A rental firm wants a palletizing station it can send to packing halls for the busy season: a robot arm on its own base, with its controls and an operator's console on board. Temps will run it, forklifts will bump it, and it moves every few weeks. We'd build about 300 a year. It's a mid-priced product, so spend where it keeps the thing working. It has to travel as one unit on a normal forklift (forks 125 x 45 mm, about 1 m apart at most between centres) and work the same day with nothing drilled into the floor. Keep it under 650 kg and, arm aside, within 2.1 x 1.7 m.

Closed cartons of 400 x 300 x 250 mm and up to 20 kg arrive on the customer's conveyor, 700 mm high, at one end. They go onto 1,200 x 800 x 144 mm pallets on the floor, one on each side, so one fills while the other is changed. Loads go up to 1.7 m. Four cartons a minute, placed within 5 mm, is enough. Renters also want odd jobs out of the arm, holding 5 kg parts of carton size at any angle, and some bring their own grippers, so the tool face must be ISO 9409-1-63-4-M6. The halls are dusty, with 220 V single phase, 3.5 kW at most, and air at 6 bar. A stop or a power cut must not drop a carton or let the arm sink, and a customer's safety scanner must be able to stop it.

We're a sheet-metal and machining shop with a small foundry. Our mill travels about 1 m lengthwise, and we have no furnace for stress relief or heat treatment.

---

**What the pallets ask of the arm**

With 100 mm between pallet and base, to keep a full load clear of the turning arm, the farthest carton centre lies about 1,215 mm from the arm's turning axis. The first layer's top is 144 + 250 = 394 mm above the floor, yet the shoulder should pass over a 1.7 m load. Full cartons always hang under the wrist. Tilted work is limited to 5 kg.

A gantry would span both pallets, but it can't travel on one pair of forks. An arm between the pallets can. Four axes would stack cartons; holding parts at any angle takes six.

**Why the shoulder must rise**

The links are 770 and 620 mm, with 115 mm more to the tool axis, which runs 193 mm to one side. The cups hang 369 mm under the wrist.

A fixed shoulder at 1,800 mm would just clear the load. For the first layer the wrist is then 1,037 mm lower, and the reach is only 1,058 mm. A lower fixed shoulder would have to lift the upper arm steeply over a full load. So the arm stands on a lift with 600 mm of stroke. The shoulder axis moves from 1,540 to 2,140 mm: down, the reach at the first layer is 1,282 mm; up, the shoulder's underside is at 2,048 mm.

The lift can stay put during a layer. Even at the top, the wrist is about 1,170 mm from the shoulder when it takes a carton centred 180 mm beyond the base, inside the 1,390 mm of both links.

**A base that stays put without bolts**

The spine is 700 mm wide, so the pallets stand close. A level arm with a full carton tips with about 0.68 kN m. With the lift up, a swing at 120°/s adds about 300 N x 2.1 m = 0.63 kN m outward, and a stop at J1's peak torque about 640 N x 2.1 m = 1.34 kN m sideways: together about 1.9 kN m. On the spine's pads alone, 295 mm from the middle, 5.6 kN of weight resists with 1.65 kN m: too little. A 1,450 mm crossbar at the conveyor end moves the tipping line out to about 0.43 m, which gives 2.4 kN m. An 8 N m brake on J1, like J2's, would have to stop its own rotor too, about 0.003 kg m² x 160² = 77 beside the arm's 91 kg m². With 0.7 of the torque passing back through the reducer, the arm would feel 1,280 x 91 / (0.7 x 91 + 77) = 830 N m, about J1's peak. J2's brake, catching the arm on its way down in the same stop, adds (1.28 - 0.7 x 0.68) x 91 / 141 = 0.52 kN m outward, and the whole would be 2.3: too near. J1 carries no weight, so its brake has only 3 N m, which leaves 310 N m on the arm and 1.9 kN m in all, and the controller has its motor stops slow the carton by no more than 8 m/s² at any reach. On the brake the arm then runs on by 2.09² x 168 / (2 x 480) = 0.76 rad, over 1.1 m at the carton, which our manual adds to the scanner's distance. Rubber soles resist turning with about 0.7 x 5.6 kN x 0.67 m = 2.6 kN m, against J1's peak of 0.84.

The spine's three rails are 1,516 mm long, too long for the mill. Each is two 5 mm channels, laser-cut with their fork openings, folded and welded. The sleeves leave 152 x 72 mm for the forks, 927 mm between centres.

**Mast, rails and screw**

The mast is a 160 x 160 x 6 mm steel tube on four size 30 carriages. Its top stands 711 mm above the middle of the upper carriages. Under 677 N m it tilts 0.16 mrad, or 0.24 mm at the tool; a 100 mm tube with the same wall would give 1.1 mm. In a hard motor stop, J2's peak, the swing's forces 1.17 m above the carriages and the load's offset to the screw tilt the mast with up to 1.6 kN m, and J1 twists it with 0.84. A carriage then takes about 1.6 / 0.41 + 0.84 / 0.46 = 5.7 kN. It is rated at 38.7 kN.

An air cylinder would be simpler, but it doesn't hold a set height for each layer. A 25 x 10 ball screw does. Mast, arm and carton weigh about 152 kg, or 1.5 kN. The 3.2 N m motor gives 3.2 x 2 x 2π / 0.01 x 0.9 = 3.6 kN through its 2:1 belt, and we rate the lift at 3 kN. The screw can run back under load, so the motor has a brake, and a second one of 5 N m sits on the screw in case the belt breaks. The load needs 2.4 N m.

The lift frame is 956 mm high and the welded mast 968 mm long, so both fit the mill. The frame goes out for stress relief, then its rail and screw seats are milled in one set-up. Its foot is set plumb on jack screws and bedded in 2 mm of resin.

**Six joints from one pattern**

Each joint has a frameless motor, a 160:1 strain wave reducer, a spring-applied brake and encoders round a hollow shaft. Planetary gears would need more stages for this ratio, in a longer barrel. Three sizes cover the arm. Needs are estimated from link masses of 16, 14 and 7 kg and a 5 kg gripper.

- J1 (586 N m rated, 841 peak) turns about 91 kg m² at full reach. At its rating it reaches 120°/s in 2.09 x 91 / 586 = 0.32 s.
- J2 (same size) needs about 555 N m at the farthest carton. At full stretch it needs 295 for the carton, 74 gripper, 100 wrist, 148 forearm and 60 upper arm: 677 N m. That is over its rating, under its peak.
- J3 (281 rated, 484 peak) needs about 270 N m with the forearm level.
- J4 to J6 (56 rated, 120 peak): a hanging carton loads J4 with about 32 N m. A 5 kg part held out level, its centre 494 mm from the wrist, gives about 38 N m, and 41 at the worst tilt. A full carton held that way would give about 110.

J2's brake holds 8 x 160 = 1,280 N m. Catching the arm, it loads the reducer with 677 + 520 = 1,197 N m, over the 841: its maker's limit for rare shocks has to be checked. J1's is of the same size with weaker springs, and holds 3 x 160 = 480 N m.

**Castings, tubes and turned parts**

The column and seven joint housings are sand cast in A356 and machined. At 300 a year, die-casting tools for eight shapes are hard to justify, and milling hollow barrels from solid wastes most of the metal. Heat treatment goes out.

The links are 6061 tubes, Ø120 and Ø100 with 5 mm walls, bonded and screwed on spigots. The upper one sees up to 1,197 N m / 49,900 mm³ = 24 MPa; stiffness sets its size. Its bending lowers the tool by about 1.2 mm at full stretch.

**Keeping hold of the carton**

Clamps need space beside each carton, which a tight layer doesn't leave, so the gripper holds from above. Twelve cups of 66 N give 792 N against 196 N of weight. An 8 N m brake on J1 would slow the carton at full reach by 830 / 91 x 1.5 = 13.7 m/s², which with the swing's 2.09² x 1.5 = 6.6 outward makes 15.2. A friction of 0.5 would then ask 20 x (9.8 + 15.2 / 0.5) = 804 N, and the carton could slide off. With the 3 N m brake it is 8.3 m/s² and 530 N, and in a motor stop 10.3 m/s² and 610 N. J2's brake, catching the arm on its way down, adds 20 x 520 / 91 x 1.5 = 170 N to the 530: 700 N. But the carton's middle hangs 125 mm under two rows only 58 mm apart: a motor stop across them pulls one row with (98 + 20 x 10.3 x 0.125 / 0.058) / 6 = 90 N a cup, against 66. The rows must stand further apart. A valve in each cup shuts while it is uncovered. The ejector's supply valve latches, so a power cut leaves the vacuum on, and a check valve holds the vacuum if the air fails. Board leaks, so how long it holds, with the hall's compressor dead too, has to be worked out; it may take an air tank.

**Cabinet, console and wiring**

Cabinet and console are folded from 2 mm sheet. Lift drive and arm supply sit behind the door, mains and safety devices in the console behind a service cover. A filter fan blows clean air in, which leaves through the vents and keeps most dust out. Both stop buttons and the scanner's socket act on a safety relay that drops two contactors in series; the brakes then close.

Power, bus, earth and air rise in a cable chain. The harness runs through the hollow joints and is gripped on both sides of each joint it passes, so no twist reaches a plug. Air for the gripper runs outside in a Ø21 conduit, where a damaged hose is easy to replace.

**Assembly and service**

Base, frame, rails, screw and mast go together first. The wired cabinet is lowered over them, then come console, bellows, table and arm. The boards of J2 to J6 are each reached by four cap screws; for J1's the arm's foot must be unbolted. The link flanges' screws lie outside the tubes, so a damaged casting comes off without breaking a bond. The exception is the wrist's pitch housing, which is bonded to the forearm tube itself.

**Check against the brief**

- 20 kg: not shown yet on the pallets. J2's 555 of 586 N m and J3's 270 of 281 rest on estimated masses, which must be weighed. At full stretch J2 exceeds its continuous rating, so the controller limits time there, to keep J2's average under 586 N m.
- Pallets, conveyor and 1.7 m loads: met by reach, 1,282 mm against 1,215 at the first layer, with the pallets 100 mm from the base. Much closer, a full load can touch the hose behind the shoulder, so the base needs pallet stops; the model has none.
- 5 kg at any angle: met in wrist torque, 41 of 56 N m. Full cartons must hang.
- Four a minute and 5 mm: to be tested. Tube and mast bending are known; the reducers' give and the cycle time have to be worked out first.
- Size: met, 1.84 x 1.45 m with the pendant's cable.
- Under 650 kg: about 550 kg, an estimate to be weighed.
- Forks: met. No drilling: met by the sums above with J1's 3 N m brake; with an 8 N m one, J1's and J2's brakes together would come within a tenth of tipping the base. A brake stop at full reach is to be tested. Uneven floors need shims, and a set, not in the model yet, goes out with each station.
- 220 V, 3.5 kW: met only because the controller limits its moves.
- ISO tool face: met in bolt circle, pilot, dowel and outside diameter, 80 mm. The screws would fit on 76, but a gripper that centres on the outside would then need an adapter.
- 6 bar air: to be tested. The ejector is rated at 6 bar, and filter and hoses take some of that; the cups' force, fourfold at rest but too little in a stop across their rows, leaves no room for it. The drop must be worked out before the ejector is settled.
- Dust: to be tested. The vents stay open when the fan is off, and need filter mats, still to be drawn.
- Carton held: missed in a hard stop across the cup rows, until they stand further apart; not shown in a long power cut, until the vacuum's holding time is worked out. Arm held, scanner stop: provided for, with J1's 3 N m brake and the limit on its motor stops; to be tested on the first unit, with brake stops at short reach too, where the arm slows faster.
- Shop limits: met, with heat treatment bought outside.
- Forklift bumps: not shown. The pendant's cable hangs about 120 mm outside the base, and nothing guards the console; a bumper has to be drawn and its blow worked out.
- Temps, and work on the same day: labelled buttons and no bolting down; both to be tried on the first unit.
- Mid-priced: not costed. The six reducers and motors are where I would look first.

design.py (build123d, millimetres) builds the pieces and their assembly, and ends with product, the parts list, where each made piece names the folder of its shop programs. Its other words: bodies: what moves as one, the first standing still; joins: how the copies of a body hold; joints: a tree, each at 0 in the pose drawn; stops: copies that meet at the end of a range; couples: gears, screws, belts and cables; cables: drawn only; order: each copy with the way it comes from, and how far; show: about six seconds of the product at work; slings: cloth or cord fast to two bodies; yearly: how many are made in a year; spec: the ratings, loads, sizes and flows of such a product; drives: what moves each axis; tools: tool points with their payload. Part 1 of 6:

FILE: design.py
"""Carton palletizer: a six-axis cobot on a lifting mast, in a cabinet with a console, on a T-shaped base."""
import math
from dataclasses import dataclass
from functools import cache
from itertools import count

from build123d import *


# ---- Fits and fasteners
PRESS = 0.02  # interference of a press fit
WAVE_PRESS = 0.04  # of a wave generator on its shaft, and of a cable tube in its flange
SLIP = 0.02  # play of a bearing's ring that slides, or is held by retaining compound
PILOT = 0.06  # play of a pilot, off the shaft
BOND = 0.1  # play of a bonded seat
CARRIER_PLAY = 0.15  # of a board's carrier in its housing
STRETCH = 0.03  # of a V-ring on its seat
LEAD = 0.5  # lead-in chamfer
EDGE_BREAK = 0.4  # of a cut edge that a hand meets
PITCH = {3: 0.5, 4: 0.7, 5: 0.8, 6: 1, 8: 1.25, 10: 1.5, 12: 1.75}
CLEAR = {3: 3.4, 4: 4.5, 5: 5.5, 6: 6.6, 8: 9, 10: 11, 12: 13.5}
HEAD = {3: 5.5, 4: 7, 5: 8.5, 6: 10, 8: 13, 10: 16, 12: 18}  # ISO 4762
KEY = {3: 2.5, 4: 3, 5: 4, 6: 5, 8: 6, 10: 8, 12: 10}
G14, G14_PITCH = 13.16, 1.337  # G1/4
G18, G18_PITCH = 9.73, 0.907  # G1/8
PANEL_HOLE = 22.3  # IEC 60947-5-1
CLINCH_HOLE = 5.4  # self-clinching nut M4
CARRIAGE_WASHER, STAND_WASHER, CAP_WASHER = 1.6, 1, 0.8

# ---- Base
PAD, PAD_T, SOLE_T = 90, 8, 4  # the pads' rubber soles
TUBE_Z0 = SOLE_T + PAD_T
TUBE_W, TUBE_H, TUBE_WALL, TUBE_R = 100, 150, 5, 10
TUBE_Z = TUBE_Z0 + TUBE_H / 2
END_T = 4
BASE_X0, CROSS_X0, CROSS_W, CROSS_HALF = -900, 620, 200, 725
RAIL_YS = (-300, 0, 300)
RAIL_X0 = BASE_X0 + END_T
RAIL_L = CROSS_X0 - RAIL_X0
CROSS_L = 2 * (CROSS_HALF - END_T)
RIB_L = RAIL_YS[2] - TUBE_W
RIB_XS = (-844, -220, 90)
FORK_XS, FORK_W, FORK_H, FORK_WALL, FORK_R, FORK_PLAY = (-515, 412), 160, 80, 4, 10, 0.4
PAD_SPOTS = [(x, y) for x in (-842, -320, 258) for y in (-295, 295)] + [(720, -600), (720, 600)]
DECK_T = 5
DECK_Z = TUBE_Z0 + TUBE_H + DECK_T
COLUMN_PAD_X, COLUMN_PAD_L, COLUMN_PAD_W, PLATE_T = -65, 400, 310, 20
FRAME_BOLTS = [(x, y) for x in (-175, -135, -95) for y in (-75, 75)]
BUFFER_PLATE_BOLTS = [(95, y) for y in (-75, 75)]
ANCHOR_SPOTS = FRAME_BOLTS + BUFFER_PLATE_BOLTS

AXIS_X, TABLE_Z, STROKE = 38, 1218, 600
MAST, MAST_WALL, MAST_R, MAST_Z0 = 160, 6, 12, 260
MAST_X0 = AXIS_X - MAST / 2
FACED_T, FACE_STOCK = 23, 2  # the mast's bars and the seats of its cap are milled after welding
MAST_LIP, MAST_PLUG_L, MAST_PLUG_PLAY, MAST_PLUG_R, MAST_PLUG_LEAD, MAST_CAP_BORE = 10, 26, 0.2, 8, 1, 50
MAST_PLUG = MAST - 2 * MAST_WALL - MAST_PLUG_PLAY
MAST_L = TABLE_Z - PLATE_T - MAST_LIP - MAST_Z0  # up to the cap's seats
MAST_SEAT_W, MAST_SCREW_Y, MAST_SCREW_DROP, MAST_THREAD = 14, 42, 15, 17
MAST_PCD, MAST_DOWEL, MAST_DOWEL_L, TABLE_THREAD = 120, 10, 30, 19
PAD_Z, BED_T = TUBE_Z0 + TUBE_H + PLATE_T, 2  # the frame is set plumb on its jack screws, and bedded on the pad in resin
FOOT_Z, BUFFER_Z = PAD_Z + BED_T + PLATE_T, PAD_Z + PLATE_T
FOOT_L, BUFFER_PLATE_XS = 150, (-44, 120)  # the foot ends behind the rails' seats, so that the cutter runs out over it
JACK_SPOTS, JACK_L = [(x, y) for x in (-183, -88) for y in (-140, 140)], 20
GUIDE_L, GUIDE_W, GUIDE_T, GUIDE_H, GUIDE_PITCH, GUIDE_Y, GUIDE_Z0 = 920, 28, 26, 45, 80, 115, 215  # profile rail 30
GUIDE_HOLES = [20 + GUIDE_PITCH * k for k in range(12)]
BLOCK_L, BLOCK_W, BLOCK_HOLES, BLOCK_THREAD, BLOCK_ZS = 97.4, 60, 40, 12, (272, 477)
BUFFER_D, BUFFER_H, BUFFER_STUD = 20, 20, 12
BAR_W, BAR_L, BAR_Y0, BAR_Z0 = 90, 305, 58, BUFFER_Z + BUFFER_H
BAR_Z = BAR_Z0 + BAR_L / 2
BAR_X0 = MAST_X0 - FACED_T
GUIDE_X = BAR_X0 - GUIDE_H
BACK_T, BACK_W, BACK_H, BACK_WINDOW = 22, 290, 936, (96, 36)
BACK_X0 = GUIDE_X - BACK_T
SEAT_DEPTH, RAIL_SEAT, SUPPORT_SEAT = 3, 40, 92
RAIL_SEAT_Y = GUIDE_Y + (RAIL_SEAT - GUIDE_W) / 2  # each rail lies against its seat's inner shoulder
BACK_SEATS = ((-RAIL_SEAT_Y, RAIL_SEAT), (0, SUPPORT_SEAT), (RAIL_SEAT_Y, RAIL_SEAT))
GUSSET_T, GUSSET_Y, GUSSET_FOOT, GUSSET_TOP, GUSSET_H = 12, 118, 125, 30, 900
SCREW_D, SCREW_LEAD, JOURNAL, DRIVE_END, SCREW_Z0, SCREW_L = 25, 10, 20, 17, 290, 740
SUPPORT_RISE, SUPPORT_W, SUPPORT_H, FIXED_L, FLOATING_L, SUPPORT_HOLES = 34, 88, 60, 35, 26, 70  # BK20 and BF20
SUPPORT_CROWN, SUPPORT_SHOULDER, SUPPORT_GRIP, SUPPORT_SIDE_HOLES, FIXED_ROWS = 52, 50, 41.5, 22, (-9.5, 9.5)
SCREW_X = GUIDE_X + SUPPORT_RISE
NUT_D, NUT_L, NUT_FLANGE, NUT_FLANGE_T, NUT_FLATS, NUT_PCD = 40, 85, 62, 12, 48, 51
GROOVE_H, GROOVE_DEPTH = 71, 3  # across both carriage bars; the nut's shelf bears on its upper flank
SHELF_W, SHELF_D, SHELF_H, SHELF_SPAN, SHELF_EAR_T, SHELF_BORE, SHELF_THREAD = 92, 56, 70, 210, 18, NUT_D + 0.5, 15
SHELF_TOP = BAR_Z + GROOVE_H / 2
SHELF_Z, SHELF_SEAT = SHELF_TOP - SHELF_H, BAR_X0 + GROOVE_DEPTH - SCREW_X
HOLD_D, HOLD_L, HOLD_PCD, HOLD_HUB = 60, 35, 51, 18  # holding brake on the screw's upper end
HOLD_PLATE_T, HOLD_THREAD, HOLD_PLATE_THREAD = 20, 8, 15
HOLD_Z = SCREW_Z0 + SCREW_L + FLOATING_L + HOLD_PLATE_T
HOLD_KEY_Z = HOLD_Z + 1 + HOLD_HUB / 2
BELT_PITCH, BELT_W, BELT_T, BELT_Z, MOTOR_TEETH, SCREW_TEETH, BELT_CENTRES = 5, 15, 1.7, 216, 24, 48, 133.6
MOTOR_X, MOTOR_Z, MOTOR_W, MOTOR_L, MOTOR_PILOT, MOTOR_PCD, MOTOR_SHAFT = SCREW_X - BELT_CENTRES, 254, 80, 190, 70, 90, 19
KEY_W, KEY_L, KEY_SUNK, KEY_Z = {DRIVE_END: 5, MOTOR_SHAFT: 6}, 16, 0.5, BELT_Z + BELT_W / 2 + 2  # DIN 6885, by shaft
MOTOR_SHELF_HALF, TENSION_HOLE, STRIP_L, STRIP_W, STRIP_T = MOTOR_W / 2 + 12, 9, 80, 15, 6
GUARD_HALF, GUARD_Z0, GUARD_EAR = SUPPORT_W / 2 + 2, FOOT_Z + 1, 19
SENSOR_Y, SENSOR_ZS = 74, (BAR_Z0 + 10, BAR_Z0 + BAR_L + STROKE - 10)  # they see the carriage bar 10 before each buffer
CHAIN_Y, CHAIN_T, CHAIN_W, CHAIN_BEND_Z, CHAIN_MAST_Z, CHAIN_WALL_Z = -40, 26, 64, 320, 370, 680
CHAIN_END_L = 30
TABLE_X, TABLE_L, TABLE_W, TABLE_R = 88, 410, 300, 10
PLEATS, PLEAT_DEPTH = 12, 33
BOX_X0, BOX_Y0, BOX_L, BOX_W, BOX_H, BOX_WALL = 168, -36, 124, 90, 65, 3
RISER_SPOT, RISER_D = (222, 8), 44  # cables come up into the junction box here

# ---- Cabinet and console
SHEET, BEND_R = 2, 2
HALF_W, CABINET_X0, CABINET_X1, ROOF_Z = 180, -405, 390, 1150
FLANGE_T, FLANGE_W, FLANGE_R = 3, 40, 38
WALL_Z = DECK_Z + FLANGE_T
FLANGE_SPOTS = [(-340 + 170 * k, side * (HALF_W + 28)) for side in (-1, 1) for k in range(5)]
DOOR_X0, DOOR_X1, DOOR_Z0, DOOR_Z1, DOOR_T, DOOR_GAP, DOOR_LAP = -385, 378, 188, 1146, 18, 3, 28
DOOR_Y = -HALF_W - DOOR_GAP - DOOR_T
FRAME_TUBE, FRAME_WALL, SEAL_SQUEEZE = 15, 1.5, 1.5  # the frame inside the door, and its seal
HINGE_D, HINGE_L, HINGE_X, HINGE_Y, HINGE_ZS = 10, 50, 384, -HALF_W - 8, (320, 1010)
LOCK_X, LOCK_Z, LOCK_W, LOCK_H, LOCK_PIVOT_Z = -318, 668, 34, 140, 620
TOWER_Y, TOWER_Z, TOWER_W, TOWER_H, TOWER_REACH, LENS_H = 103, 935, 44, 205, 38, 23
LENS_ZS = {"Red": 56, "Amber": 89, "Green": 122}
DUCT_SPOT, DUCT_D = (110, 290), 70  # cable way between console and cabinet
EARTH_STUD_L = 14
EARTH_WAYS, DECK_STUD_X = (-25, -15, -5, 5, 15, 25), -808  # of the earth bar; the base's stud
AIR_SPOT = (60, 820)  # air unit on the end wall
TRAY_X, TRAY_W, TRAY_Z0, TRAY_H, TRAY_D = 200, 350, 420, 680, 20  # mounting tray in the cabinet
TRAY_Y = HALF_W - SHEET - TRAY_D
CONSOLE_X0, CONSOLE_Z, SLOPE = -898, 860, 8
CONSOLE_TOP_Z = CONSOLE_Z + (CABINET_X0 - CONSOLE_X0) * math.tan(math.radians(SLOPE))
CONSOLE_FOOT_W, CONSOLE_FOOT_R = 36, 30
CONSOLE_SPOTS = [(-850 + 199 * k, side * (HALF_W + 22)) for side in (-1, 1) for k in range(3)]
RIB_RELIEFS = [(RIB_XS[0] - x, (y - TUBE_W / 2) % RAIL_YS[2]) for x, y in CONSOLE_SPOTS[::3]]  # under the console's first screws
RELIEF_D = 8
SIDE_VENTS = [(-427 - 35 * k - 17.5 * (1 - row % 2), 832 + 17 * row) for row, n in enumerate((5, 5, 5, 5, 3, 1)) for k in range(n)]
FRONT_VENTS = [(52 + 28 * k + 14 * (row % 2), 181 + 8 * row) for row in range(6) for k in range(4)]
PANEL_SPOTS = [(x, z) for x in (-807, -484) for z in (213, 810)]
PANEL_X, PANEL_Z, PANEL_W, PANEL_H, PANEL_T, PANEL_RISE = -645.5, 511.5, 350, 624, 5, 15
PANEL_Y = -HALF_W + SHEET + PANEL_RISE + PANEL_T
HATCH_X, HATCH_Z, HATCH_W, HATCH_H, HATCH_LAP = -650, 545, 380, 500, 18  # service hatch on the far side
HATCH_SPOTS = [(HATCH_X + x * (HATCH_W + HATCH_LAP) / 2, HATCH_Z + z * 230) for x in (-1, 1) for z in (-1, 0, 1)]
INLET_SPOT = (-780, 230)
LINE_XS, LINE_Z, LINE_THREAD = (-700, -665, -630, -595), 230, 16  # sockets for the conveyor, two pallet sensors and a safety scanner
TOP_BUTTON_X, TOP_BUTTON_YS = 45, (125, 75, 25, -25, -120)
LIT_BEZEL, LIT_PROUD = (27, 13), 7
BUTTON_Z, BUTTON_YS, BUZZER_Y, STOP_Y = 761, (55, 5, -45), 122, -122
ISOLATOR_SPOT, SOCKET_SPOT, SOCKET_HOLES, EARTH_SPOT, EARTH_HOLES = (101, 668), (106, 556), 66, (39, 670), 74
SOCKET_FLANGE, SOCKET_FLANGE_T = 40, 3
DUST_CAP_DROP = 86
FAN_Z, FAN_W, FAN_CUT = 302, 150, 125
PENDANT_X, PENDANT_Y, PENDANT_L, PENDANT_W, PENDANT_H = 268, 30, 262, 150, 48
PENDANT_SEAM, PENDANT_CABLE, BOOT_L = 30, (10, 18), 55
BOOT_X, PENDANT_GRIP_W = 25 - PENDANT_L / 2, 42  # the boot stands in a hollow of the lower shell, beside the grip
DIN_Z, DIN_L = 720, 310  # TS 35 rail in the console
ARM_RAIL_X, ARM_RAIL_Z, ARM_RAIL_L = 300, 690, 130  # and in the cabinet, where it faces the door beside the mast
# Devices on those rails: x, width, height, depth
DIN_DEVICES = {"Breaker": (-770, 36, 82, 70), "Contactor": (-722, 45, 78, 88), "Safety relay": (-634, 23, 100, 114),
               "Logic supply": (-596, 40, 125, 113), "Terminal strip": (-537, 62, 52, 44), "Arm breaker": (267, 36, 82, 70), "Arm terminals": (317, 62, 52, 44)}
# Devices with two screwed ears: x, z, width, height, depth
EAR_DEVICES = {"Controller": (-650, 510, 280, 190, 80), "Mains filter": (-740, 310, 60, 110, 45), "Arm supply": (265, 930, 178, 278, 64),
               "Lift drive": (200, 590, 55, 170, 120), "Brake resistor": (90, 590, 60, 165, 30), "Braking chopper": (90, 930, 90, 200, 45)}
EAR = 9

# ---- Arm. Its own axes: x along its reach, y along J2, z up
TURN, SHOULDER, ELBOW = -10, 20, 64.5
J1_Z, J2_Z = 1435, 1540
UPPER_L, FORE_L = 770, 620
J2_Y, UPPER_Y, J3_Y, FORE_Y, J4_Y, WRIST_Y = 148, 257, 180, 67, 135, 193
J5_X, J6_X, J6_DROP = 57, 115, 70
SEAM = 1  # running gap between two links
UPPER_TUBE, FORE_TUBE, LINK_WALL, LINK_SCREW_AT = 120, 100, 5, 9
ARM_FOOT_D, ARM_FOOT_T, ARM_FOOT_SEAT, ARM_FOOT_PCD = 250, 17, 7, 220
FOOT_DOWEL, FOOT_DOWEL_L, DIAMOND_LAND, DIAMOND_UNDER = 8, 24, 1.6, 0.01  # one round dowel and one diamond pin with a g6 head
BOSS_W, BOSS_TOP, BOSS_REACH, BOSS_DRAFT = 48, 1283, 120, 2  # the column's boss for the arm's connector
ARM_PORT_Z, ARM_PORT_D, PORT_THREAD, SEAT_D = 1255, 32, 12, 38  # its thread M32 x 1.5 and its conical seat
BOSS_SEAT = BOSS_REACH - (SEAT_D - ARM_PORT_D) / 2
BASE_PLUG_THREAD, BASE_PLUG_L = 24, 30
TOOL_D, TOOL_T, TOOL_BOSS, TOOL_PCD, TOOL_PILOT, TOOL_DOWEL = 80, 12, 9, 63, 40, 6  # ISO 9409-1-63-4-M6
BOARD_T, BEARING_W, SEAL_W, CASE_WALL, CAP_SPIGOT, CORD = 1.6, 7, 4, 9, 4, 2
CAP_RIM, CAP_STEP = 8, 2  # the middle of the largest cap stands proud of its rim
GLAND_W, GLAND_L, SPLINE_SCREWS = 0.8 * CORD, 1.25 * CORD, 16  # an O-ring's room: squeezed, and free
CARRIER_T, LAND_H, TUBE_BEARING_W, V_RING_L, DISC_FLOAT = 5, 3, 4, 6, 0.5
CONDUIT_D, HOLDER_RISE, BAND_W, BAND_T = 21, 38, 13, 0.8
HOLDER_LEANS = (0, 0, 35, 0)  # of the holders on the links, toward the far side


@dataclass(frozen=True)
class Joint:
    """One size of joint. z runs from the seam into the housing."""
    size: int
    ratio: int
    barrel: float  # housing, outside
    bore: float  # housing, inside
    cap_t: float
    flange_t: float  # output flange
    spigot: float  # its pilot in the next link
    dowel: float
    dowel_r: float
    tube: tuple  # cable tube: outside, bore
    tube_bearing: tuple  # at its far end: bore, outside
    ring: tuple  # reducer's output ring: diameter, length, bolt circle, thread, screws, screw length
    spline: tuple  # circular spline: diameter, length, bolt circle, thread, screw length
    flex_d: float  # flexspline
    front_t: float  # front flange
    bearing: tuple  # bore, outside
    seal_d: float
    shaft_bore: float
    stator: tuple  # outside, stack, overhang of the windings, bare rim, bore
    rotor_bore: float
    case: tuple  # motor case: outside, thickness of its flange
    brake: tuple  # diameter, length, bolt circle, screw length
    web: tuple  # housing's web: thickness, bolt circle, thread, screw length
    small_m: int  # thread of pillars, brake and cap screws
    pillar_pcd: float
    pillar: float
    board: tuple  # outside, hole
    harness: float  # cable
    bell: tuple  # mouth of the bush that grips it at the output: diameter, length
    saddle_r: float  # screws of the saddle that it is tied to over the board
    lead: tuple  # the motor's flat lead: thickness, hole in the motor case
    notch: tuple  # for the leads, in the rims of board and carrier: radius of its bottom, width
    sockets: tuple  # radii: of the motor's, of the brake's and the encoder's, of the one at the cable tube
    rim: tuple  # the harness at the rim: x and y of its socket, radius of its notch's bottom

    @property
    def z_spline(self):
        return self.flange_t + self.ring[1] + self.spline[1]

    @property
    def z_front(self):
        return self.z_spline + self.front_t

    @property
    def z_bearing(self):
        return self.z_front + 2 - BEARING_W

    @property
    def z_stack(self):
        return self.z_front + 3 + self.stator[2]

    @property
    def z_floor(self):
        return self.z_stack + self.stator[1] + self.stator[2] + 3.5

    @property
    def z_case(self):
        return self.z_floor + CASE_WALL

    @property
    def z_brake(self):
        return self.z_case + self.brake[1]

    @property
    def z_web(self):
        return self.z_front + self.web[0]

    @property
    def pillars_on_case(self):
        return self.pillar_pcd < self.spline[0]

    @property
    def z_pillar(self):
        return self.z_front + self.case[1] if self.pillars_on_case else self.z_web

    @property
    def z_carrier(self):
        return self.z_pillar + self.pillar

    @property
    def z_board(self):
        return self.z_carrier + CARRIER_T + LAND_H

    @property
    def lead_r(self):
        return (self.stator[0] + self.stator[4]) / 4 - 1

    @property
    def lead_hole(self):
        return self.lead[1]

    @property
    def lane(self):
        """Half the width of the two lanes between the carrier's four lands."""
        return round(self.pillar_pcd / 2 * math.cos(math.pi / 4) - self.small_m - 1)

    @property
    def lip(self):
        return self.pillar_pcd - 14


LARGE = Joint(size=40, ratio=160, barrel=184, bore=173, cap_t=8, flange_t=10, spigot=100, dowel=6, dowel_r=64, tube=(32, 26), tube_bearing=(30, 37),
              ring=(170, 34, 158, 6, 12, 55), spline=(145, 17, 132, 6, 30), flex_d=102, front_t=14, bearing=(50, 65), seal_d=60,
              shaft_bore=36, stator=(115, 35, 6.5, 2.8, 87), rotor_bore=72, case=(121, 6), brake=(114, 26, 102, 45), web=(10, 159, 6, 25),
              small_m=4, pillar_pcd=132, pillar=100, board=(142, 34), harness=10, bell=(20, 15), saddle_r=24,
              lead=(3.8, 9.5), notch=(72, 18), sockets=(48, 56, 55.5), rim=(26, 0, 68))
MEDIUM = Joint(size=32, ratio=160, barrel=156, bore=145, cap_t=8, flange_t=8, spigot=80, dowel=5, dowel_r=52, tube=(26, 21), tube_bearing=(25, 32),
               ring=(142, 28, 132, 5, 12, 45), spline=(115, 14, 102, 5, 25), flex_d=82, front_t=13, bearing=(40, 52), seal_d=48,
               shaft_bore=28, stator=(85, 25, 5.5, 2.2, 63), rotor_bore=51, case=(91, 5), brake=(86, 22, 74, 40), web=(10, 132, 5, 20),
               small_m=4, pillar_pcd=132, pillar=80, board=(142, 34), harness=10, bell=(14, 5), saddle_r=24,
               lead=(2.8, 7.5), notch=(67, 14), sockets=(48, 56, 55.5), rim=(36, 0, 56))
SMALL = Joint(size=20, ratio=160, barrel=110, bore=98, cap_t=6, flange_t=6, spigot=44, dowel=4, dowel_r=32, tube=(16, 12), tube_bearing=(15, 21),
              ring=(90, 19, 84, 3, 12, 30), spline=(77, 10, 71, 3, 20), flex_d=51, front_t=11, bearing=(25, 37), seal_d=32,
              shaft_bore=17, stator=(60, 10, 4.5, 1.8, 43), rotor_bore=33, case=(64.6, 4), brake=(60, 16, 51, 30), web=(7, 88, 4, 16),
              small_m=3, pillar_pcd=88, pillar=60, board=(96, 22), harness=6, bell=(10.5, 8), saddle_r=15.5,
              lead=(2, 5.5), notch=(45, 10), sockets=(23, 34, 29), rim=(14, -6, 34.5))
CAP_PILLAR, CAP_STUD = {LARGE: 50, MEDIUM: 25, SMALL: 16}, 16  # from the board to the cap
BARREL_END = {s: s.z_board + BOARD_T + CAP_PILLAR[s] + CAP_SPIGOT for s in CAP_PILLAR}
# Keyed wire-to-board connectors: width, thickness, length of the socket, length with its plug
CONNECTORS = {"Trunk": (26, 12, 16, 26), "Branch": (18, 8, 7, 11), "Motor": (21, 9, 8, 11), "Wrist motor": (15, 6, 6, 8), "Brake": (7, 5, 6, 8), "Encoder": (12, 5, 6, 8)}
SOCKET_RISE = {"Trunk": 12, "Branch": 7}  # these two lie on a foot: from the board to their axis
# Their solder pins: along the width, across it, hole
SIGNAL_PINS = [(x, 0, 0.8) for x in (-3, -1, 1, 3)]
SOCKET_PINS = {"Trunk": [(-9, 0, 3.2), (9, 0, 3.2), *SIGNAL_PINS], "Branch": [(-6.6, 0, 1.8), (6.6, 0, 1.8), *SIGNAL_PINS],
               "Motor": [(x, 0, 2.6) for x in (-7, 0, 7)], "Wrist motor": [(x, 0, 1.4) for x in (-4.6, 0, 4.6)],
               "Brake": [(x, 0, 1) for x in (-1.75, 1.75)], "Encoder": [(x, y, hole) for y in (-1, 1) for x, _, hole in SIGNAL_PINS]}
LEAD_D = 2  # flat leads of brake and encoder
BEND = 3.15  # a cable's radius, in diameters
MOUTH_R, BUSH_RIM, BUSH_SQUEEZE = 1, 2, 0.6  # a bush is that much wider than its bore, which shuts it on the harness
TIE_ANGLE, TIE_W, TIE_T, SADDLE_T, SADDLE_RELIEF = 55, 2.5, 1, 2.5, 0.5  # the tie lies that far round the harness's bend
MOTOR_WAY, BRAKE_WAY, ENCODER_WAY = 180, 270, 120  # where the leads come up past the board, in degrees


@dataclass(frozen=True)
class Collar:
    """A link tube is bonded on its spigot. By itself it is cast on a housing's stub. Spigot and cable hole"""
    d: float
    t: float
    edge: float
    tube: float
    spigot_l: float
    hole: float

    @property
    def spigot(self):
        return self.tube - 2 * LINK_WALL - 3 * BOND

    @property
    def bore(self):
        return self.tube - 24

    @property
    def top(self):
        return self.t + self.spigot_l


@dataclass(frozen=True)
class LinkFlange(Collar):
    """A collar that is screwed to a stub from outside, round the tube."""
    pilot: float
    pcd: float
    m: int
    seat: float  # under the screws' heads
    screw_l: int
    dowel: int


UPPER_FLANGE = LinkFlange(d=146, t=25, edge=1.5, tube=UPPER_TUBE, spigot_l=45, hole=32, pilot=104, pcd=132, m=6, seat=12, screw_l=25, dowel=6)
ELBOW_FLANGE = LinkFlange(d=146, t=10, edge=3, tube=FORE_TUBE, spigot_l=45, hole=24, pilot=88, pcd=112, m=5, seat=4.5, screw_l=16, dowel=5)
WRIST_COLLAR = Collar(d=107, t=16, edge=3, tube=FORE_TUBE, spigot_l=35, hole=24)
LINK_FLOOR, FLANGE_BOLTS, HEAD_PLAY, PLUG_T = 10, 12, 0.5, 3
COLLAR_SEAM = 0.6  # groove between a stub and its cast collar


@dataclass(frozen=True)
class Housing:
    """A cast barrel with a stub along its x. A hub has no drive: a joint's output is screwed to its closed end."""
    joint: Joint
    start: float
    end: float
    stub_z: float
    reach: float  # from the barrel's axis to the stub's face
    stub_d: float
    blend: float
    takes: object  # the Joint, LinkFlange or Collar on the stub's face
    passage: float  # cable way in the stub
    room: float = 0  # cored room behind the stub's face
    hub: bool = False

    @property
    def passage_end(self):
        return self.joint.bore / 2 - self.reach - 2

    @property
    def z_lip(self):
        """A hub's lip takes the cap's screws. It stands back, so that the cap bears on the rim alone."""
        return self.end - CAP_SPIGOT - LIP_RELIEF

    @property
    def collar(self):
        """The collar that is cast on its stub, if it has one."""
        return self.takes if type(self.takes) is Collar else None


STUB_PLATE, STUB_THREAD, HUB_FLOOR, HUB_LIP, LIP_RELIEF, HUB_HOLE, CORE_R = 15, 14.5, 15, 10, 0.3, 60, 3
SHOULDER_HOUSING = Housing(LARGE, SEAM, BARREL_END[LARGE], J2_Y, J2_Z - J1_Z, 182, 3, LARGE, 60, 144)
SHOULDER_HUB = Housing(LARGE, 0, 205, UPPER_Y - J2_Y, 110, UPPER_FLANGE.d, 5, UPPER_FLANGE, 52, 116, hub=True)
ELBOW_HUB = Housing(MEDIUM, 0, 158, UPPER_Y - J3_Y, 104, UPPER_FLANGE.d, 3, UPPER_FLANGE, 52, 116, hub=True)
ELBOW_HOUSING = Housing(MEDIUM, SEAM, BARREL_END[MEDIUM], J3_Y - FORE_Y, 90, ELBOW_FLANGE.d, 3, ELBOW_FLANGE, 44, 132)
PITCH_HOUSING = Housing(SMALL, SEAM, BARREL_END[SMALL], J4_Y - FORE_Y, 72, WRIST_COLLAR.d, 3, WRIST_COLLAR, WRIST_COLLAR.hole)
ROLL_HOUSING = Housing(SMALL, SEAM, BARREL_END[SMALL], J5_X, WRIST_Y - J4_Y, 106, 2, SMALL, 18)
TOOL_HOUSING = Housing(SMALL, -TOOL_T, BARREL_END[SMALL], J6_DROP, J6_X - J5_X, 106, 2, SMALL, 24)
COLUMN_L = J1_Z - TABLE_Z
UPPER_TUBE_L = UPPER_L - SHOULDER_HUB.reach - ELBOW_HUB.reach - 2 * UPPER_FLANGE.t
FORE_TUBE_L = FORE_L - ELBOW_HOUSING.reach - PITCH_HOUSING.reach - ELBOW_FLANGE.t - WRIST_COLLAR.t

# ---- Suction bar. Its origin lies on its top face, on the tool axis
POST_D, POST_L, POST_BORE, POST_FLANGE_T, POST_PCD = 50, 161, 25, 7, 38
POST_SEAM, POST_FLATS, POST_FLAT_L, POST_FLAT_Z = 60, 46, 14, -69
BAR_PLATE_W, BAR_PLATE_L, BAR_PLATE_T = 112, 120, 8
SUCTION_W, SUCTION_H, SUCTION_L, SUCTION_STEP, SLOT_X = 120, 60, 334, 5, 46
SUCTION_END_T, GASKET_T, END_NOTCH = 11, 2, 8  # a gasket takes up its plate's bow between the screws
SUCTION_SCREWS = [(x, z) for x in (-53, 53) for z in (-16, -27)]
EJECTOR_SPOT, EJECTOR_D, PORT_SPOT = (26, -17), 20, (0, -40)
CUP_SPOTS = [(x, 57 * (k - 2.5)) for x in (-29, 29) for k in range(6)]
CUP_D, CUP_H = 52, 44
GAUGE_SPOT = CUP_SPOTS[1]
GAUGE_WAY, GAUGE_THREAD, VALVE_THREAD, EJECTOR_RINGS = 8.8, 7, 9, (6, 88)
MOUNT_SPOTS = [(x, y) for x in (-SLOT_X, SLOT_X) for y in (-46, 46)]
VALVE_Y, STAND_Y, STAND_H, STAND_T = -152, -128, 88, 3
BLOW_SPOT, BLOW_WAY = (EJECTOR_SPOT[0], -91), 4  # from the blow-off valve to the ejector's waist, on the cups' side of its check valve
BLOW_VALVE_L, BLOW_VALVE_W, BLOW_VALVE_H, BLOW_COIL_L, BLOW_HOLES, BLOW_THREAD, SUPPLY_RISE = 30, 15, 24, 18, 22, 7, 16
SWITCH_STEM, SWITCH_PORT_DROP = 16, 36
STAND_GLAND, STAND_SWITCH = (-32, -150), (18, -150)
BASE_HOLDER = (-96, -132, 1272)  # where the conduit is held on the table
STAY_T, STAY_H = 3, BASE_HOLDER[2] - TABLE_Z + 16 - HOLDER_RISE
POST_SINK = 13.8  # countersink for M6


# ======== Helpers

def outline(points, plane=Plane.XY):
    """A sketch through corners (u, v). A third value rounds the corner, or chamfers it if negative."""
    with BuildSketch(plane) as sketch:
        Polygon(*[p[:2] for p in points], align=None)
        for u, v, size in (p for p in points if len(p) == 3):
            corner = sketch.vertices().sort_by_distance((u, v, 0))[0]
            fillet(corner, size) if size > 0 else chamfer(corner, -size)
    return sketch.sketch


def turn(*points, mode=Mode.ADD):
    """Revolves a half section of corners (diameter, z) about z."""
    revolve(outline([(p[0] / 2, *p[1:]) for p in points], Plane.XZ), Axis.Z, mode=mode)


def bent(points, t, plane):
    """Section of sheet bent along a middle line."""
    line = [Vector(p) for p in points]
    ways = [(b - a).normalized() for a, b in zip(line, line[1:])]
    sides = [[], []]
    for p, a, b in zip(line, ways[:1] + ways, ways + ways[-1:]):
        left = Vector(-a.Y - b.Y, a.X + b.X) / (1 + a.dot(b))
        for side, sign in zip(sides, (1, -1)):
            corner, bend = p + left * sign * t / 2, a.cross(b).Z * sign
            side.append((corner.X, corner.Y) + (() if abs(bend) < 1e-6 else (t if bend > 0 else 2 * t,)))
    return outline(sides[0] + sides[1][::-1], plane)


def block(xs, ys, zs, mode=Mode.ADD):
    with Locations((min(xs), min(ys), min(zs))):
        Box(abs(xs[1] - xs[0]), abs(ys[1] - ys[0]), abs(zs[1] - zs[0]), align=Align.MIN, mode=mode)


def rods(spots, d, z0, z1, plane=Plane.XY, mode=Mode.ADD):
    with Locations(*[plane.location * Pos(x, y, (z0 + z1) / 2) for x, y in spots]):
        Cylinder(d / 2, abs(z1 - z0), mode=mode)


def holes(spots, d, z0, z1, plane=Plane.XY):
    rods(spots, d, z0, z1, plane, Mode.SUBTRACT)


def blind_taps(spots, m, z0, z1, plane=Plane.XY):
    """Threads from z0 to z1, with the tap drill's run beyond them."""
    holes(spots, m, z0, z1, plane)
    holes(spots, round(m - PITCH[m] + 0.01, 1), z0, z1 + math.copysign(2 * PITCH[m], z1 - z0), plane)


def polar(pcd, n, start=None):
    """n spots on a bolt circle; by default they straddle the x axis."""
    angles = [math.radians((180 / n if start is None else start) + 360 * k / n) for k in range(n)]
    return [(pcd / 2 * math.cos(a), pcd / 2 * math.sin(a)) for a in angles]


def grid(dx, dy, x=0, y=0):
    return [(x + i * dx / 2, y + j * dy / 2) for i in (-1, 1) for j in (-1, 1)]


def frame(origin, z, x):
    return Location(Plane(origin, x_dir=x, z_dir=z))


def seats(spots, z, flip=False):
    """Places for screws whose heads bear on the level z: from above, or from below if flipped."""
    return [Pos(x, y, z) * Rot(180 * flip, 0, 0) for x, y in spots]


def toward(angle, r):
    return polar(2 * r, 1, angle)[0]


AXIS = [(0, 0)]
X, Y, Z = Vector(1, 0, 0), Vector(0, 1, 0), Vector(0, 0, 1)
FLIP = Rot(180, 0, 0)


# ======== Standard parts

@cache
def make_cap_screw(m, length):
    """ISO 4762"""
    with BuildPart() as screw:
        turn((0, -length), (m, -length, -0.1 * m), (m, 0), (HEAD[m], 0), (HEAD[m], m, -0.1 * m), (0, m))
        with BuildSketch(Plane.XY.offset(m)):
            RegularPolygon(KEY[m] / 2, 6, major_radius=False)
        extrude(amount=-0.55 * m, mode=Mode.SUBTRACT)
    return screw.part


@cache
def make_button_screw(m, length):
    """ISO 7380"""
    with BuildPart() as screw:
        turn((0, -length), (m, -length, -0.1 * m), (m, 0), (1.9 * m, 0), (1.9 * m, 0.1 * m), (1.45 * m, 0.38 * m), (0.8 * m, 0.55 * m), (0, 0.55 * m))
        with BuildSketch(Plane.XY.offset(0.55 * m)):
            RegularPolygon((0.5 * m + 0.5) / 2, 6, major_radius=False)
        extrude(amount=-0.33 * m, mode=Mode.SUBTRACT)
    return screw.part


@cache
def make_sunk_screw(m, length):
    """ISO 10642"""
    with BuildPart() as screw:
        turn((0, -length), (m, -length, -0.1 * m), (m, -0.62 * m), (2.24 * m, 0), (0, 0))
        with BuildSketch():
            RegularPolygon((0.5 * m + 0.5) / 2, 6, major_radius=False)
        extrude(amount=-0.4 * m, mode=Mode.SUBTRACT)
    return screw.part


@cache
def make_dowel(d, length):
    """ISO 2338"""
    with BuildPart() as pin:
        turn((0, 0), (d, 0, -0.1 * d), (d, length, -0.1 * d), (0, length))
    return pin.part


@cache
def make_diamond_pin(d, length):
    """Its upper half is relieved to two lands, after DIN 6321 C: it locates along x, and is free along y."""
    x, y = d / 2, DIAMOND_LAND / 2
    with BuildPart() as pin:
        add(make_dowel(d, length))
        with BuildSketch(Plane.XY.offset(length / 2)):
            Circle(d)
            Polygon((x, y), (0, y + x / 2), (-x, y), (-x, -y), (0, -y - x / 2), (x, -y), align=None, mode=Mode.SUBTRACT)
        extrude(amount=length / 2, mode=Mode.SUBTRACT)
        turn((d - DIAMOND_UNDER, length / 2), (2 * d, length / 2), (2 * d, length), (d - DIAMOND_UNDER, length), mode=Mode.SUBTRACT)
    return pin.part


@cache
def make_set_screw(m, length):
    """ISO 4026"""
    with BuildPart() as screw:
        turn((0, -length), (m, -length, -0.6), (m, 0, -0.3), (0, 0))
        with BuildSketch():
            RegularPolygon(m / 4, 6, major_radius=False)
        extrude(amount=-0.4 * m, mode=Mode.SUBTRACT)
    return screw.part


@cache
def make_key(shaft):
    """DIN 6885 A, along z."""
    with BuildPart() as key:
        with BuildSketch(Plane.XZ):
            SlotOverall(KEY_L, KEY_W[shaft], rotation=90)
        extrude(amount=KEY_W[shaft] / 2, both=True)
    return key.part


@cache
def make_nut(m, flats, height, collar=0):
    """Hexagon nut; the collar holds a lock nut's nylon ring."""
    with BuildPart() as nut:
        with BuildSketch():
            RegularPolygon(flats / 2, 6, major_radius=False)
        extrude(amount=height)
        rods(AXIS, flats - 0.5, 0, height + collar)
        holes(AXIS, m, 0, height + collar)
    return nut.part


@cache
def make_washer(bore, outside, t):
    with BuildPart() as washer:
        turn((bore, 0), (outside, 0), (outside, t), (bore, t))
    return washer.part


@cache
def make_clinch_nut():
    with BuildPart() as nut:
        turn((4, -0.9), (CLINCH_HOLE, -0.9), (CLINCH_HOLE, 0), (7.9, 0), (7.9, 2), (4, 2))
    return nut.part


@cache
def make_grommet(hole, grip, wall, lip, t):
    """Lines a hole, with a lip on each face."""
    bore, rim = hole - 2 * wall, hole + 2 * lip
    with BuildPart() as grommet:
        turn((bore, -t), (rim, -t), (rim, 0), (hole, 0), (hole, grip), (rim, grip), (rim, grip + t), (bore, grip + t))
    return grommet.part


@cache
def make_earth_stud():
    """Weld stud M5 on a contact flange, with its ring lug, toothed washer and nut."""
    with BuildPart() as stud:
        turn((0, 0), (20, 0), (20, 2), (10, 2), (10, 4), (5, 4), (5, EARTH_STUD_L, -LEAD), (0, EARTH_STUD_L))
        with BuildSketch(Plane.XY.offset(4)):
            RegularPolygon(4, 6, major_radius=False)
        extrude(amount=4.7)
    return stud.part


@cache
def make_pillar(m, length, stud):
    """Hexagon standoff: a stud below, a tapped hole above."""
    with BuildPart() as pillar:
        with BuildSketch():
            RegularPolygon((HEAD[m] if m < 5 else 8) / 2, 6, major_radius=False)
        extrude(amount=length)
        rods(AXIS, m, -stud, 0)
        holes(AXIS, m, length - 10, length)
    return pillar.part


@cache
def make_ring(inside, outside, z0, z1):
    """A plain ring: a bearing's race, a magnet ring, a nut."""
    with BuildPart() as ring:
        turn((inside, z0, -0.2), (outside, z0, -0.2), (outside, z1, -0.2), (inside, z1, -0.2))
    return ring.part


def make_inner_race(bore, outside, w):
    return make_ring(bore, bore + 0.32 * (outside - bore), 0, w)


@cache
def make_outer_race(bore, outside, w):
    """With its shields, which hide the balls."""
    land, shield = outside - 0.32 * (outside - bore), bore + 0.32 * (outside - bore) + 0.2
    with BuildPart() as race:
        turn((land, 0), (outside, 0, -0.3), (outside, w, -0.3), (land, w), (land, w - 0.5), (shield, w - 0.5), (shield, 0.5), (land, 0.5))
    return race.part


# ======== Base

def box_tube(w, h, wall, r, length):
    """Rectangular tube along z, from 0."""
    with BuildPart() as tube:
        with BuildSketch():
            RectangleRounded(w, h, r)
            RectangleRounded(w - 2 * wall, h - 2 * wall, r - wall, mode=Mode.SUBTRACT)
        extrude(amount=length)
    return tube.part


@cache
def make_rail_half():
    """Two of these channels are welded into a box, with the seams on top and underneath"""
    x, y = (TUBE_W - TUBE_WALL) / 2, (TUBE_H - TUBE_WALL) / 2
    with BuildPart() as half:
        extrude(bent([(0, -y), (x, -y), (x, y), (0, y)], TUBE_WALL, Plane.XY), amount=RAIL_L, dir=Z)
        with BuildSketch(Plane.YZ):  # fork pockets; each sleeve is pushed to one side for welding
            with Locations(*[(0, x - RAIL_X0 + FORK_PLAY / 2) for x in FORK_XS]):
                RectangleRounded(FORK_H + FORK_PLAY, FORK_W + FORK_PLAY, FORK_R)
        extrude(amount=TUBE_W, mode=Mode.SUBTRACT)
    return half.part


@cache
def make_crossbar():
    return box_tube(CROSS_W, TUBE_H, TUBE_WALL, TUBE_R, CROSS_L)


@cache
def make_base_rib():
    with BuildPart() as rib:
        add(box_tube(TUBE_W, TUBE_H, TUBE_WALL, TUBE_R, RIB_L))
        holes(RIB_RELIEFS, RELIEF_D, -TUBE_H / 2, TUBE_WALL - TUBE_H / 2, Plane.XZ)
    return rib.part


@cache
def make_fork_sleeve():
    return box_tube(FORK_W, FORK_H, FORK_WALL, FORK_R, TUBE_W)


@cache
def make_plate(w, h, t, r):
    """End caps and foot pads."""
    with BuildPart() as plate:
        with BuildSketch():
            RectangleRounded(w, h, r)
        extrude(amount=t)
    return plate.part


def make_rail_cap():
    return make_plate(TUBE_W - 2, TUBE_H - 2, END_T, TUBE_R)


def make_crossbar_cap():
    return make_plate(CROSS_W - 2, TUBE_H - 2, END_T, TUBE_R)


def make_foot_pad():
    return make_plate(PAD, PAD, PAD_T, 6)


def make_foot_sole():
    return make_plate(PAD, PAD, SOLE_T, 6)


@cache
def make_deck():
    """Stops short of the tubes' round corners, where it is welded."""
    x0, x1, x2 = BASE_X0 + 2, CROSS_X0 + TUBE_R, CROSS_X0 + CROSS_W - TUBE_R
    y0, y1 = RAIL_YS[2] + TUBE_W / 2 - TUBE_R, CROSS_HALF - TUBE_R
    half = [(x0, y0, 4), (x1, y0, 4), (x1, y1, 4), (x2, y1, 4)]
    with BuildPart() as deck:
        extrude(outline([(x, -y, r) for x, y, r in half] + half[::-1]), amount=DECK_T, dir=Z)
        with BuildSketch():  # the column pad stands through it
            with Locations((COLUMN_PAD_X, 0)):
                RectangleRounded(COLUMN_PAD_L + 16, COLUMN_PAD_W + 16, 10)
        extrude(amount=DECK_T, mode=Mode.SUBTRACT)
        holes(FLANGE_SPOTS + CONSOLE_SPOTS, 5, 0, DECK_T)
    return deck.part


@cache
def make_column_pad():
    with BuildPart() as pad:
        add(make_plate(COLUMN_PAD_L, COLUMN_PAD_W, PLATE_T, 10))
        holes(ANCHOR_SPOTS, 12, 0, PLATE_T)
    return pad.part


# ======== Lift

BUFFER_SPOTS = [(BAR_X0 + FACED_T / 2, side * GUIDE_Y) for side in (-1, 1)]
SUPPORT_ZS = (SCREW_Z0 - FIXED_L / 2, SCREW_Z0 + SCREW_L + FLOATING_L / 2)
SUPPORT_SPOTS = [(side * SUPPORT_HOLES / 2, z + row) for z, rows in zip(SUPPORT_ZS, (FIXED_ROWS, (0,))) for row in rows for side in (-1, 1)]
GUIDE_SPOTS = [(side * GUIDE_Y, GUIDE_Z0 + z) for side in (-1, 1) for z in GUIDE_HOLES]
BLOCK_SPOTS = [spot for z in BLOCK_ZS for spot in grid(BLOCK_HOLES, BLOCK_HOLES, GUIDE_Y, z)]
NUT_SPOTS = polar(NUT_PCD, 4) + polar(NUT_PCD, 2, 90)
CHAIN_SPOTS = [(CHAIN_Y - 20, 14), (CHAIN_Y + 20, 14)]
BOX_SPOTS = [(BOX_X0 + 15, BOX_Y0 + BOX_W - 11), (BOX_X0 + BOX_L - 15, BOX_Y0 + BOX_W - 11), (BOX_X0 + BOX_L - 15, BOX_Y0 + 32)]
TIE_SPOTS = [(side * SENSOR_Y, z) for side in (-1, 1) for z in (290, 540, 800, 1060)]  # for cable ties; the plate is held by them while it is milled
FRONT_GUARD_SPOTS = [(side * (GUARD_HALF + 13), GUARD_Z0 + 7.5) for side in (-1, 1)]
REAR_GUARD_SPOTS = [(side * y, GUSSET_T / 2) for side in (-1, 1) for y in (9, 22)]
REAR_GUARD_Z = (GUARD_Z0 + MOTOR_Z + 2) / 2
STRIP_SPOTS = [(x, 0) for x, _ in polar(MOTOR_PCD, 4)[:2]]
STAY_SPOTS = [(BASE_HOLDER[0] + dx, BASE_HOLDER[1]) for dx in (36, 50)]
SHELF_BUFFERS = [(-SUPPORT_SIDE_HOLES / 2, side * SUPPORT_HOLES / 2) for side in (-1, 1)]  # they meet the floating support between its holes
SHELF_SPOTS = grid(BLOCK_HOLES, BLOCK_HOLES, GUIDE_Y, BAR_Z)[:2]
SHELF_TAPS = [(side * y, z - SHELF_Z) for side in (-1, 1) for y, z in SHELF_SPOTS]
HOLD_PLATE_TAPS = [(side * SUPPORT_HOLES / 2, HOLD_PLATE_T / 2) for side in (-1, 1)]
HOLD_PLATE_SPOTS = [(y, HOLD_Z - z) for y, z in HOLD_PLATE_TAPS]
MAST_SCREWS = [(side * MAST_SCREW_Y, -MAST_SCREW_DROP) for side in (-1, 1)]  # in each wall, from the cap's seats
MAST_HOLD_SPOTS, MAST_HOLD_D = [(side * MAST_SCREW_Y, z) for side in (-1, 1) for z in (40, MAST_L - 90)], 8  # it is held by these while it is milled

HOLD_SPOTS = polar(HOLD_PCD, 3, 180)
MAST_DOWELS, FOOT_DOWELS = polar(MAST_PCD, 2, 90), polar(ARM_FOOT_PCD, 2, 90)


def foot_plate(t):
    with BuildPart() as plate:
        with Locations(((FOOT_L - COLUMN_PAD_L) / 2, 0)):
            add(make_plate(FOOT_L, COLUMN_PAD_W, t, 10))
        holes(FRAME_BOLTS, CLEAR[12], 0, t)
        holes(JACK_SPOTS, 10, 0, t)
    return plate.part


@cache
def make_column_foot():
    return foot_plate(PLATE_T)


@cache
def make_foot_bed():
    """Poured under the foot when the rails stand plumb; it takes up what welding has pulled in foot and pad."""
    return foot_plate(BED_T)


@cache
def make_buffer_plate():
    """Lies on the pad in front of the foot. It carries the lower buffers, and is the floor of the pulley's guard."""
    x0, x1 = BUFFER_PLATE_XS
    with BuildPart() as plate:
        with Locations(((x0 + x1) / 2, 0)):
            add(make_plate(x1 - x0, COLUMN_PAD_W, PLATE_T, 10))
        holes(BUFFER_PLATE_BOLTS, CLEAR[12], 0, PLATE_T)
        holes([(x - COLUMN_PAD_X, y) for x, y in BUFFER_SPOTS], 6, 0, PLATE_T)
    return plate.part


@cache
def make_column_plate(seats=True):
    """Carries the rails and the screw's supports in three seats that are milled after welding. Its y is the height above the floor."""
    w, h = BACK_WINDOW
    with BuildPart() as plate:
        extrude(outline([(-BACK_W / 2, FOOT_Z), (-w / 2, FOOT_Z), (-w / 2, FOOT_Z + h, 10), (w / 2, FOOT_Z + h, 10), (w / 2, FOOT_Z),
                         (BACK_W / 2, FOOT_Z), (BACK_W / 2, FOOT_Z + BACK_H, 10), (-BACK_W / 2, FOOT_Z + BACK_H, 10)]), amount=BACK_T + SEAT_DEPTH, dir=Z)
        for y, width in BACK_SEATS if seats else ():
            block((y - width / 2, y + width / 2), (FOOT_Z, FOOT_Z + BACK_H), (BACK_T, BACK_T + SEAT_DEPTH), Mode.SUBTRACT)
        holes(TIE_SPOTS, 8, 0, BACK_T + SEAT_DEPTH)
        holes(GUIDE_SPOTS + SUPPORT_SPOTS, 8, 0, BACK_T)
        holes(HOLD_PLATE_SPOTS, CLEAR[8], 0, BACK_T)
        holes([(SENSOR_Y, z) for z in SENSOR_ZS], 12, 0, BACK_T + SEAT_DEPTH)
        blind_taps(FRONT_GUARD_SPOTS, 4, BACK_T + SEAT_DEPTH, BACK_T + SEAT_DEPTH - 8)
    return plate.part


@cache
def make_gusset():
    with BuildPart() as gusset:
        extrude(outline([(0, 12), (-12, 0), (-GUSSET_FOOT, 0), (-GUSSET_FOOT, 80, 20), (-GUSSET_TOP, GUSSET_H, 10), (0, GUSSET_H)]), amount=GUSSET_T, dir=Z)
    return gusset.part


@cache
def make_motor_shelf():
    """The motor slides 2 each way in its wide holes to tension the belt."""
    root, half = BACK_X0 - MOTOR_X, MOTOR_SHELF_HALF
    with BuildPart() as shelf:
        extrude(outline([(root, -half), (root, half), (-half, half, 10), (-half, -half, 10)]), amount=GUSSET_T, dir=Z)
        with BuildSketch():
            SlotOverall(MOTOR_PILOT + 5, MOTOR_PILOT + 1)
        extrude(amount=GUSSET_T, mode=Mode.SUBTRACT)
        holes(polar(MOTOR_PCD, 4), TENSION_HOLE, 0, GUSSET_T)
        blind_taps(REAR_GUARD_SPOTS, 4, -half, 8 - half, Plane.YZ)
    return shelf.part


@cache
def make_nut_strip():
    """Takes two of the motor's screws under the shelf, and slides with them."""
    with BuildPart() as strip:
        block((-STRIP_L / 2, STRIP_L / 2), (-STRIP_W / 2, STRIP_W / 2), (0, STRIP_T))
        holes(STRIP_SPOTS, 5, 0, STRIP_T)
    return strip.part


@cache
def make_rear_guard():
    """Two of these close the room under the motor's shelf; the second is turned over."""
    x, y, root = -MOTOR_SHELF_HALF - SHEET / 2, MOTOR_SHELF_HALF + SHEET / 2 + 1, BACK_X0 - MOTOR_X - 2
    rise = MOTOR_Z - GUSSET_T / 2 - REAR_GUARD_Z
    with BuildPart() as guard:
        extrude(bent([(x, 0.5), (x, y), (root, y)], SHEET, Plane.XY), amount=REAR_GUARD_Z - GUARD_Z0, both=True)
        holes([(across, side * rise) for across, _ in REAR_GUARD_SPOTS[2:] for side in (-1, 1)], CLEAR[4], x - SHEET, x + SHEET, Plane.YZ)
    return guard.part


@cache
def make_front_guard():
    """Covers the screw's pulley up to the fixed support."""
    ear, y, front = GUIDE_X + SEAT_DEPTH + SHEET / 2, GUARD_HALF, SCREW_X + GUARD_HALF
    top, corner = SCREW_Z0 - FIXED_L - 3, BEND_R + SHEET / 2
    with BuildPart() as guard:
        extrude(bent([(ear, -y - GUARD_EAR), (ear, -y), (front, -y), (front, y), (ear, y), (ear, y + GUARD_EAR)], SHEET, Plane.XY.offset(GUARD_Z0)), amount=top - corner - GUARD_Z0, dir=Z)
        extrude(bent([(front, GUARD_Z0), (front, top), (SCREW_X + 18, top)], SHEET, Plane.XZ), amount=y - corner, both=True)
        block((ear - SHEET, ear + corner), (-y - GUARD_EAR, y + GUARD_EAR), (BAR_Z0 - 2, top), Mode.SUBTRACT)  # its ears pass under the carriage bars
        holes(FRONT_GUARD_SPOTS, CLEAR[4], ear - SHEET, ear + SHEET, Plane.YZ)
    return guard.part


def mast_faces(width, z=0):
    """A plane on each of four sides, its z pointing outward and its y up."""
    return [Plane(out * width / 2 + Z * z, x_dir=Z.cross(out), z_dir=out) for out in (X, Y, -X, -Y)]


@cache
def make_mast():
    """The ends of its front and back walls are milled back as seats for the cap."""
    with BuildPart() as mast:
        add(box_tube(MAST, MAST, MAST_WALL, MAST_R, MAST_L + FACE_STOCK))
        for side in (-1, 1):
            block((side * (MAST / 2 - MAST_SEAT_W), side * MAST / 2), (-MAST / 2, MAST / 2), (MAST_L, MAST_L + FACE_STOCK), Mode.SUBTRACT)
        for wall in mast_faces(MAST, MAST_L):
            holes(MAST_SCREWS, CLEAR[10], -MAST_WALL, 0, wall)
        holes(MAST_HOLD_SPOTS, MAST_HOLD_D, -MAST / 2, MAST / 2, Plane.YZ)
        holes([(y, CHAIN_MAST_Z - MAST_Z0 + z) for y, z in CHAIN_SPOTS], 4, MAST / 2 - MAST_WALL, MAST / 2, Plane.YZ)
    return mast.part


@cache
def make_mast_cap():
    """A plug, screwed in through the mast's four walls. Its two lips lie on the mast's seats at z = 0."""
    with BuildPart() as cap:
        add(make_plate(MAST, MAST_PLUG, MAST_LIP, MAST_PLUG_R))
        with BuildSketch():
            RectangleRounded(MAST_PLUG, MAST_PLUG, MAST_PLUG_R)
        extrude(amount=-MAST_PLUG_L)
        chamfer(cap.edges().group_by(Axis.Z)[0], MAST_PLUG_LEAD)
        holes(AXIS, MAST_CAP_BORE, -MAST_PLUG_L, MAST_LIP)
        blind_taps(polar(MAST_PCD, 8), 10, MAST_LIP, MAST_LIP - TABLE_THREAD)
        holes(MAST_DOWELS, MAST_DOWEL - PRESS, -MAST_PLUG_L, MAST_LIP)
        for side in mast_faces(MAST_PLUG):
            blind_taps(MAST_SCREWS, 10, 0, -MAST_THREAD, side)
    return cap.part


@cache
def make_bar_blank(stock=0):
    with BuildPart() as blank:
        with Locations((BAR_Y0 + BAR_W / 2, 0, -stock)):
            add(make_plate(BAR_W, BAR_L, FACED_T + stock, 5))
    return blank.part


@cache
def make_carriage_bar():
    """The carriages lie on z = 0, and an ear of the nut's shelf in the groove between them."""
    with BuildPart() as bar:
        add(make_bar_blank())
        block((BAR_Y0, BAR_Y0 + BAR_W), (-GROOVE_H / 2, GROOVE_H / 2), (0, GROOVE_DEPTH), Mode.SUBTRACT)
        holes([(y, z - BAR_Z) for y, z in BLOCK_SPOTS + SHELF_SPOTS], CLEAR[8], 0, FACED_T)
    return bar.part


@cache
def make_nut_shelf():
    """Bolted to both carriage bars by its ears. The ball nut stands in its bore, with the flange under z = 0."""
    with BuildPart() as shelf:
        block((-SHELF_D / 2, SHELF_D / 2), (-SHELF_W / 2, SHELF_W / 2), (0, SHELF_H))
        block((SHELF_SEAT - SHELF_EAR_T, SHELF_SEAT), (-SHELF_SPAN / 2, SHELF_SPAN / 2), (0, SHELF_H))
        pilot_hole(SHELF_BORE, SHELF_H, Plane(FLIP))
        blind_taps(NUT_SPOTS, 6, 0, SHELF_THREAD)
        blind_taps(SHELF_BUFFERS, 6, SHELF_H, SHELF_H - SHELF_THREAD)
        holes(SHELF_TAPS, 8, SHELF_SEAT - SHELF_EAR_T, SHELF_SEAT, Plane.YZ)
    return shelf.part
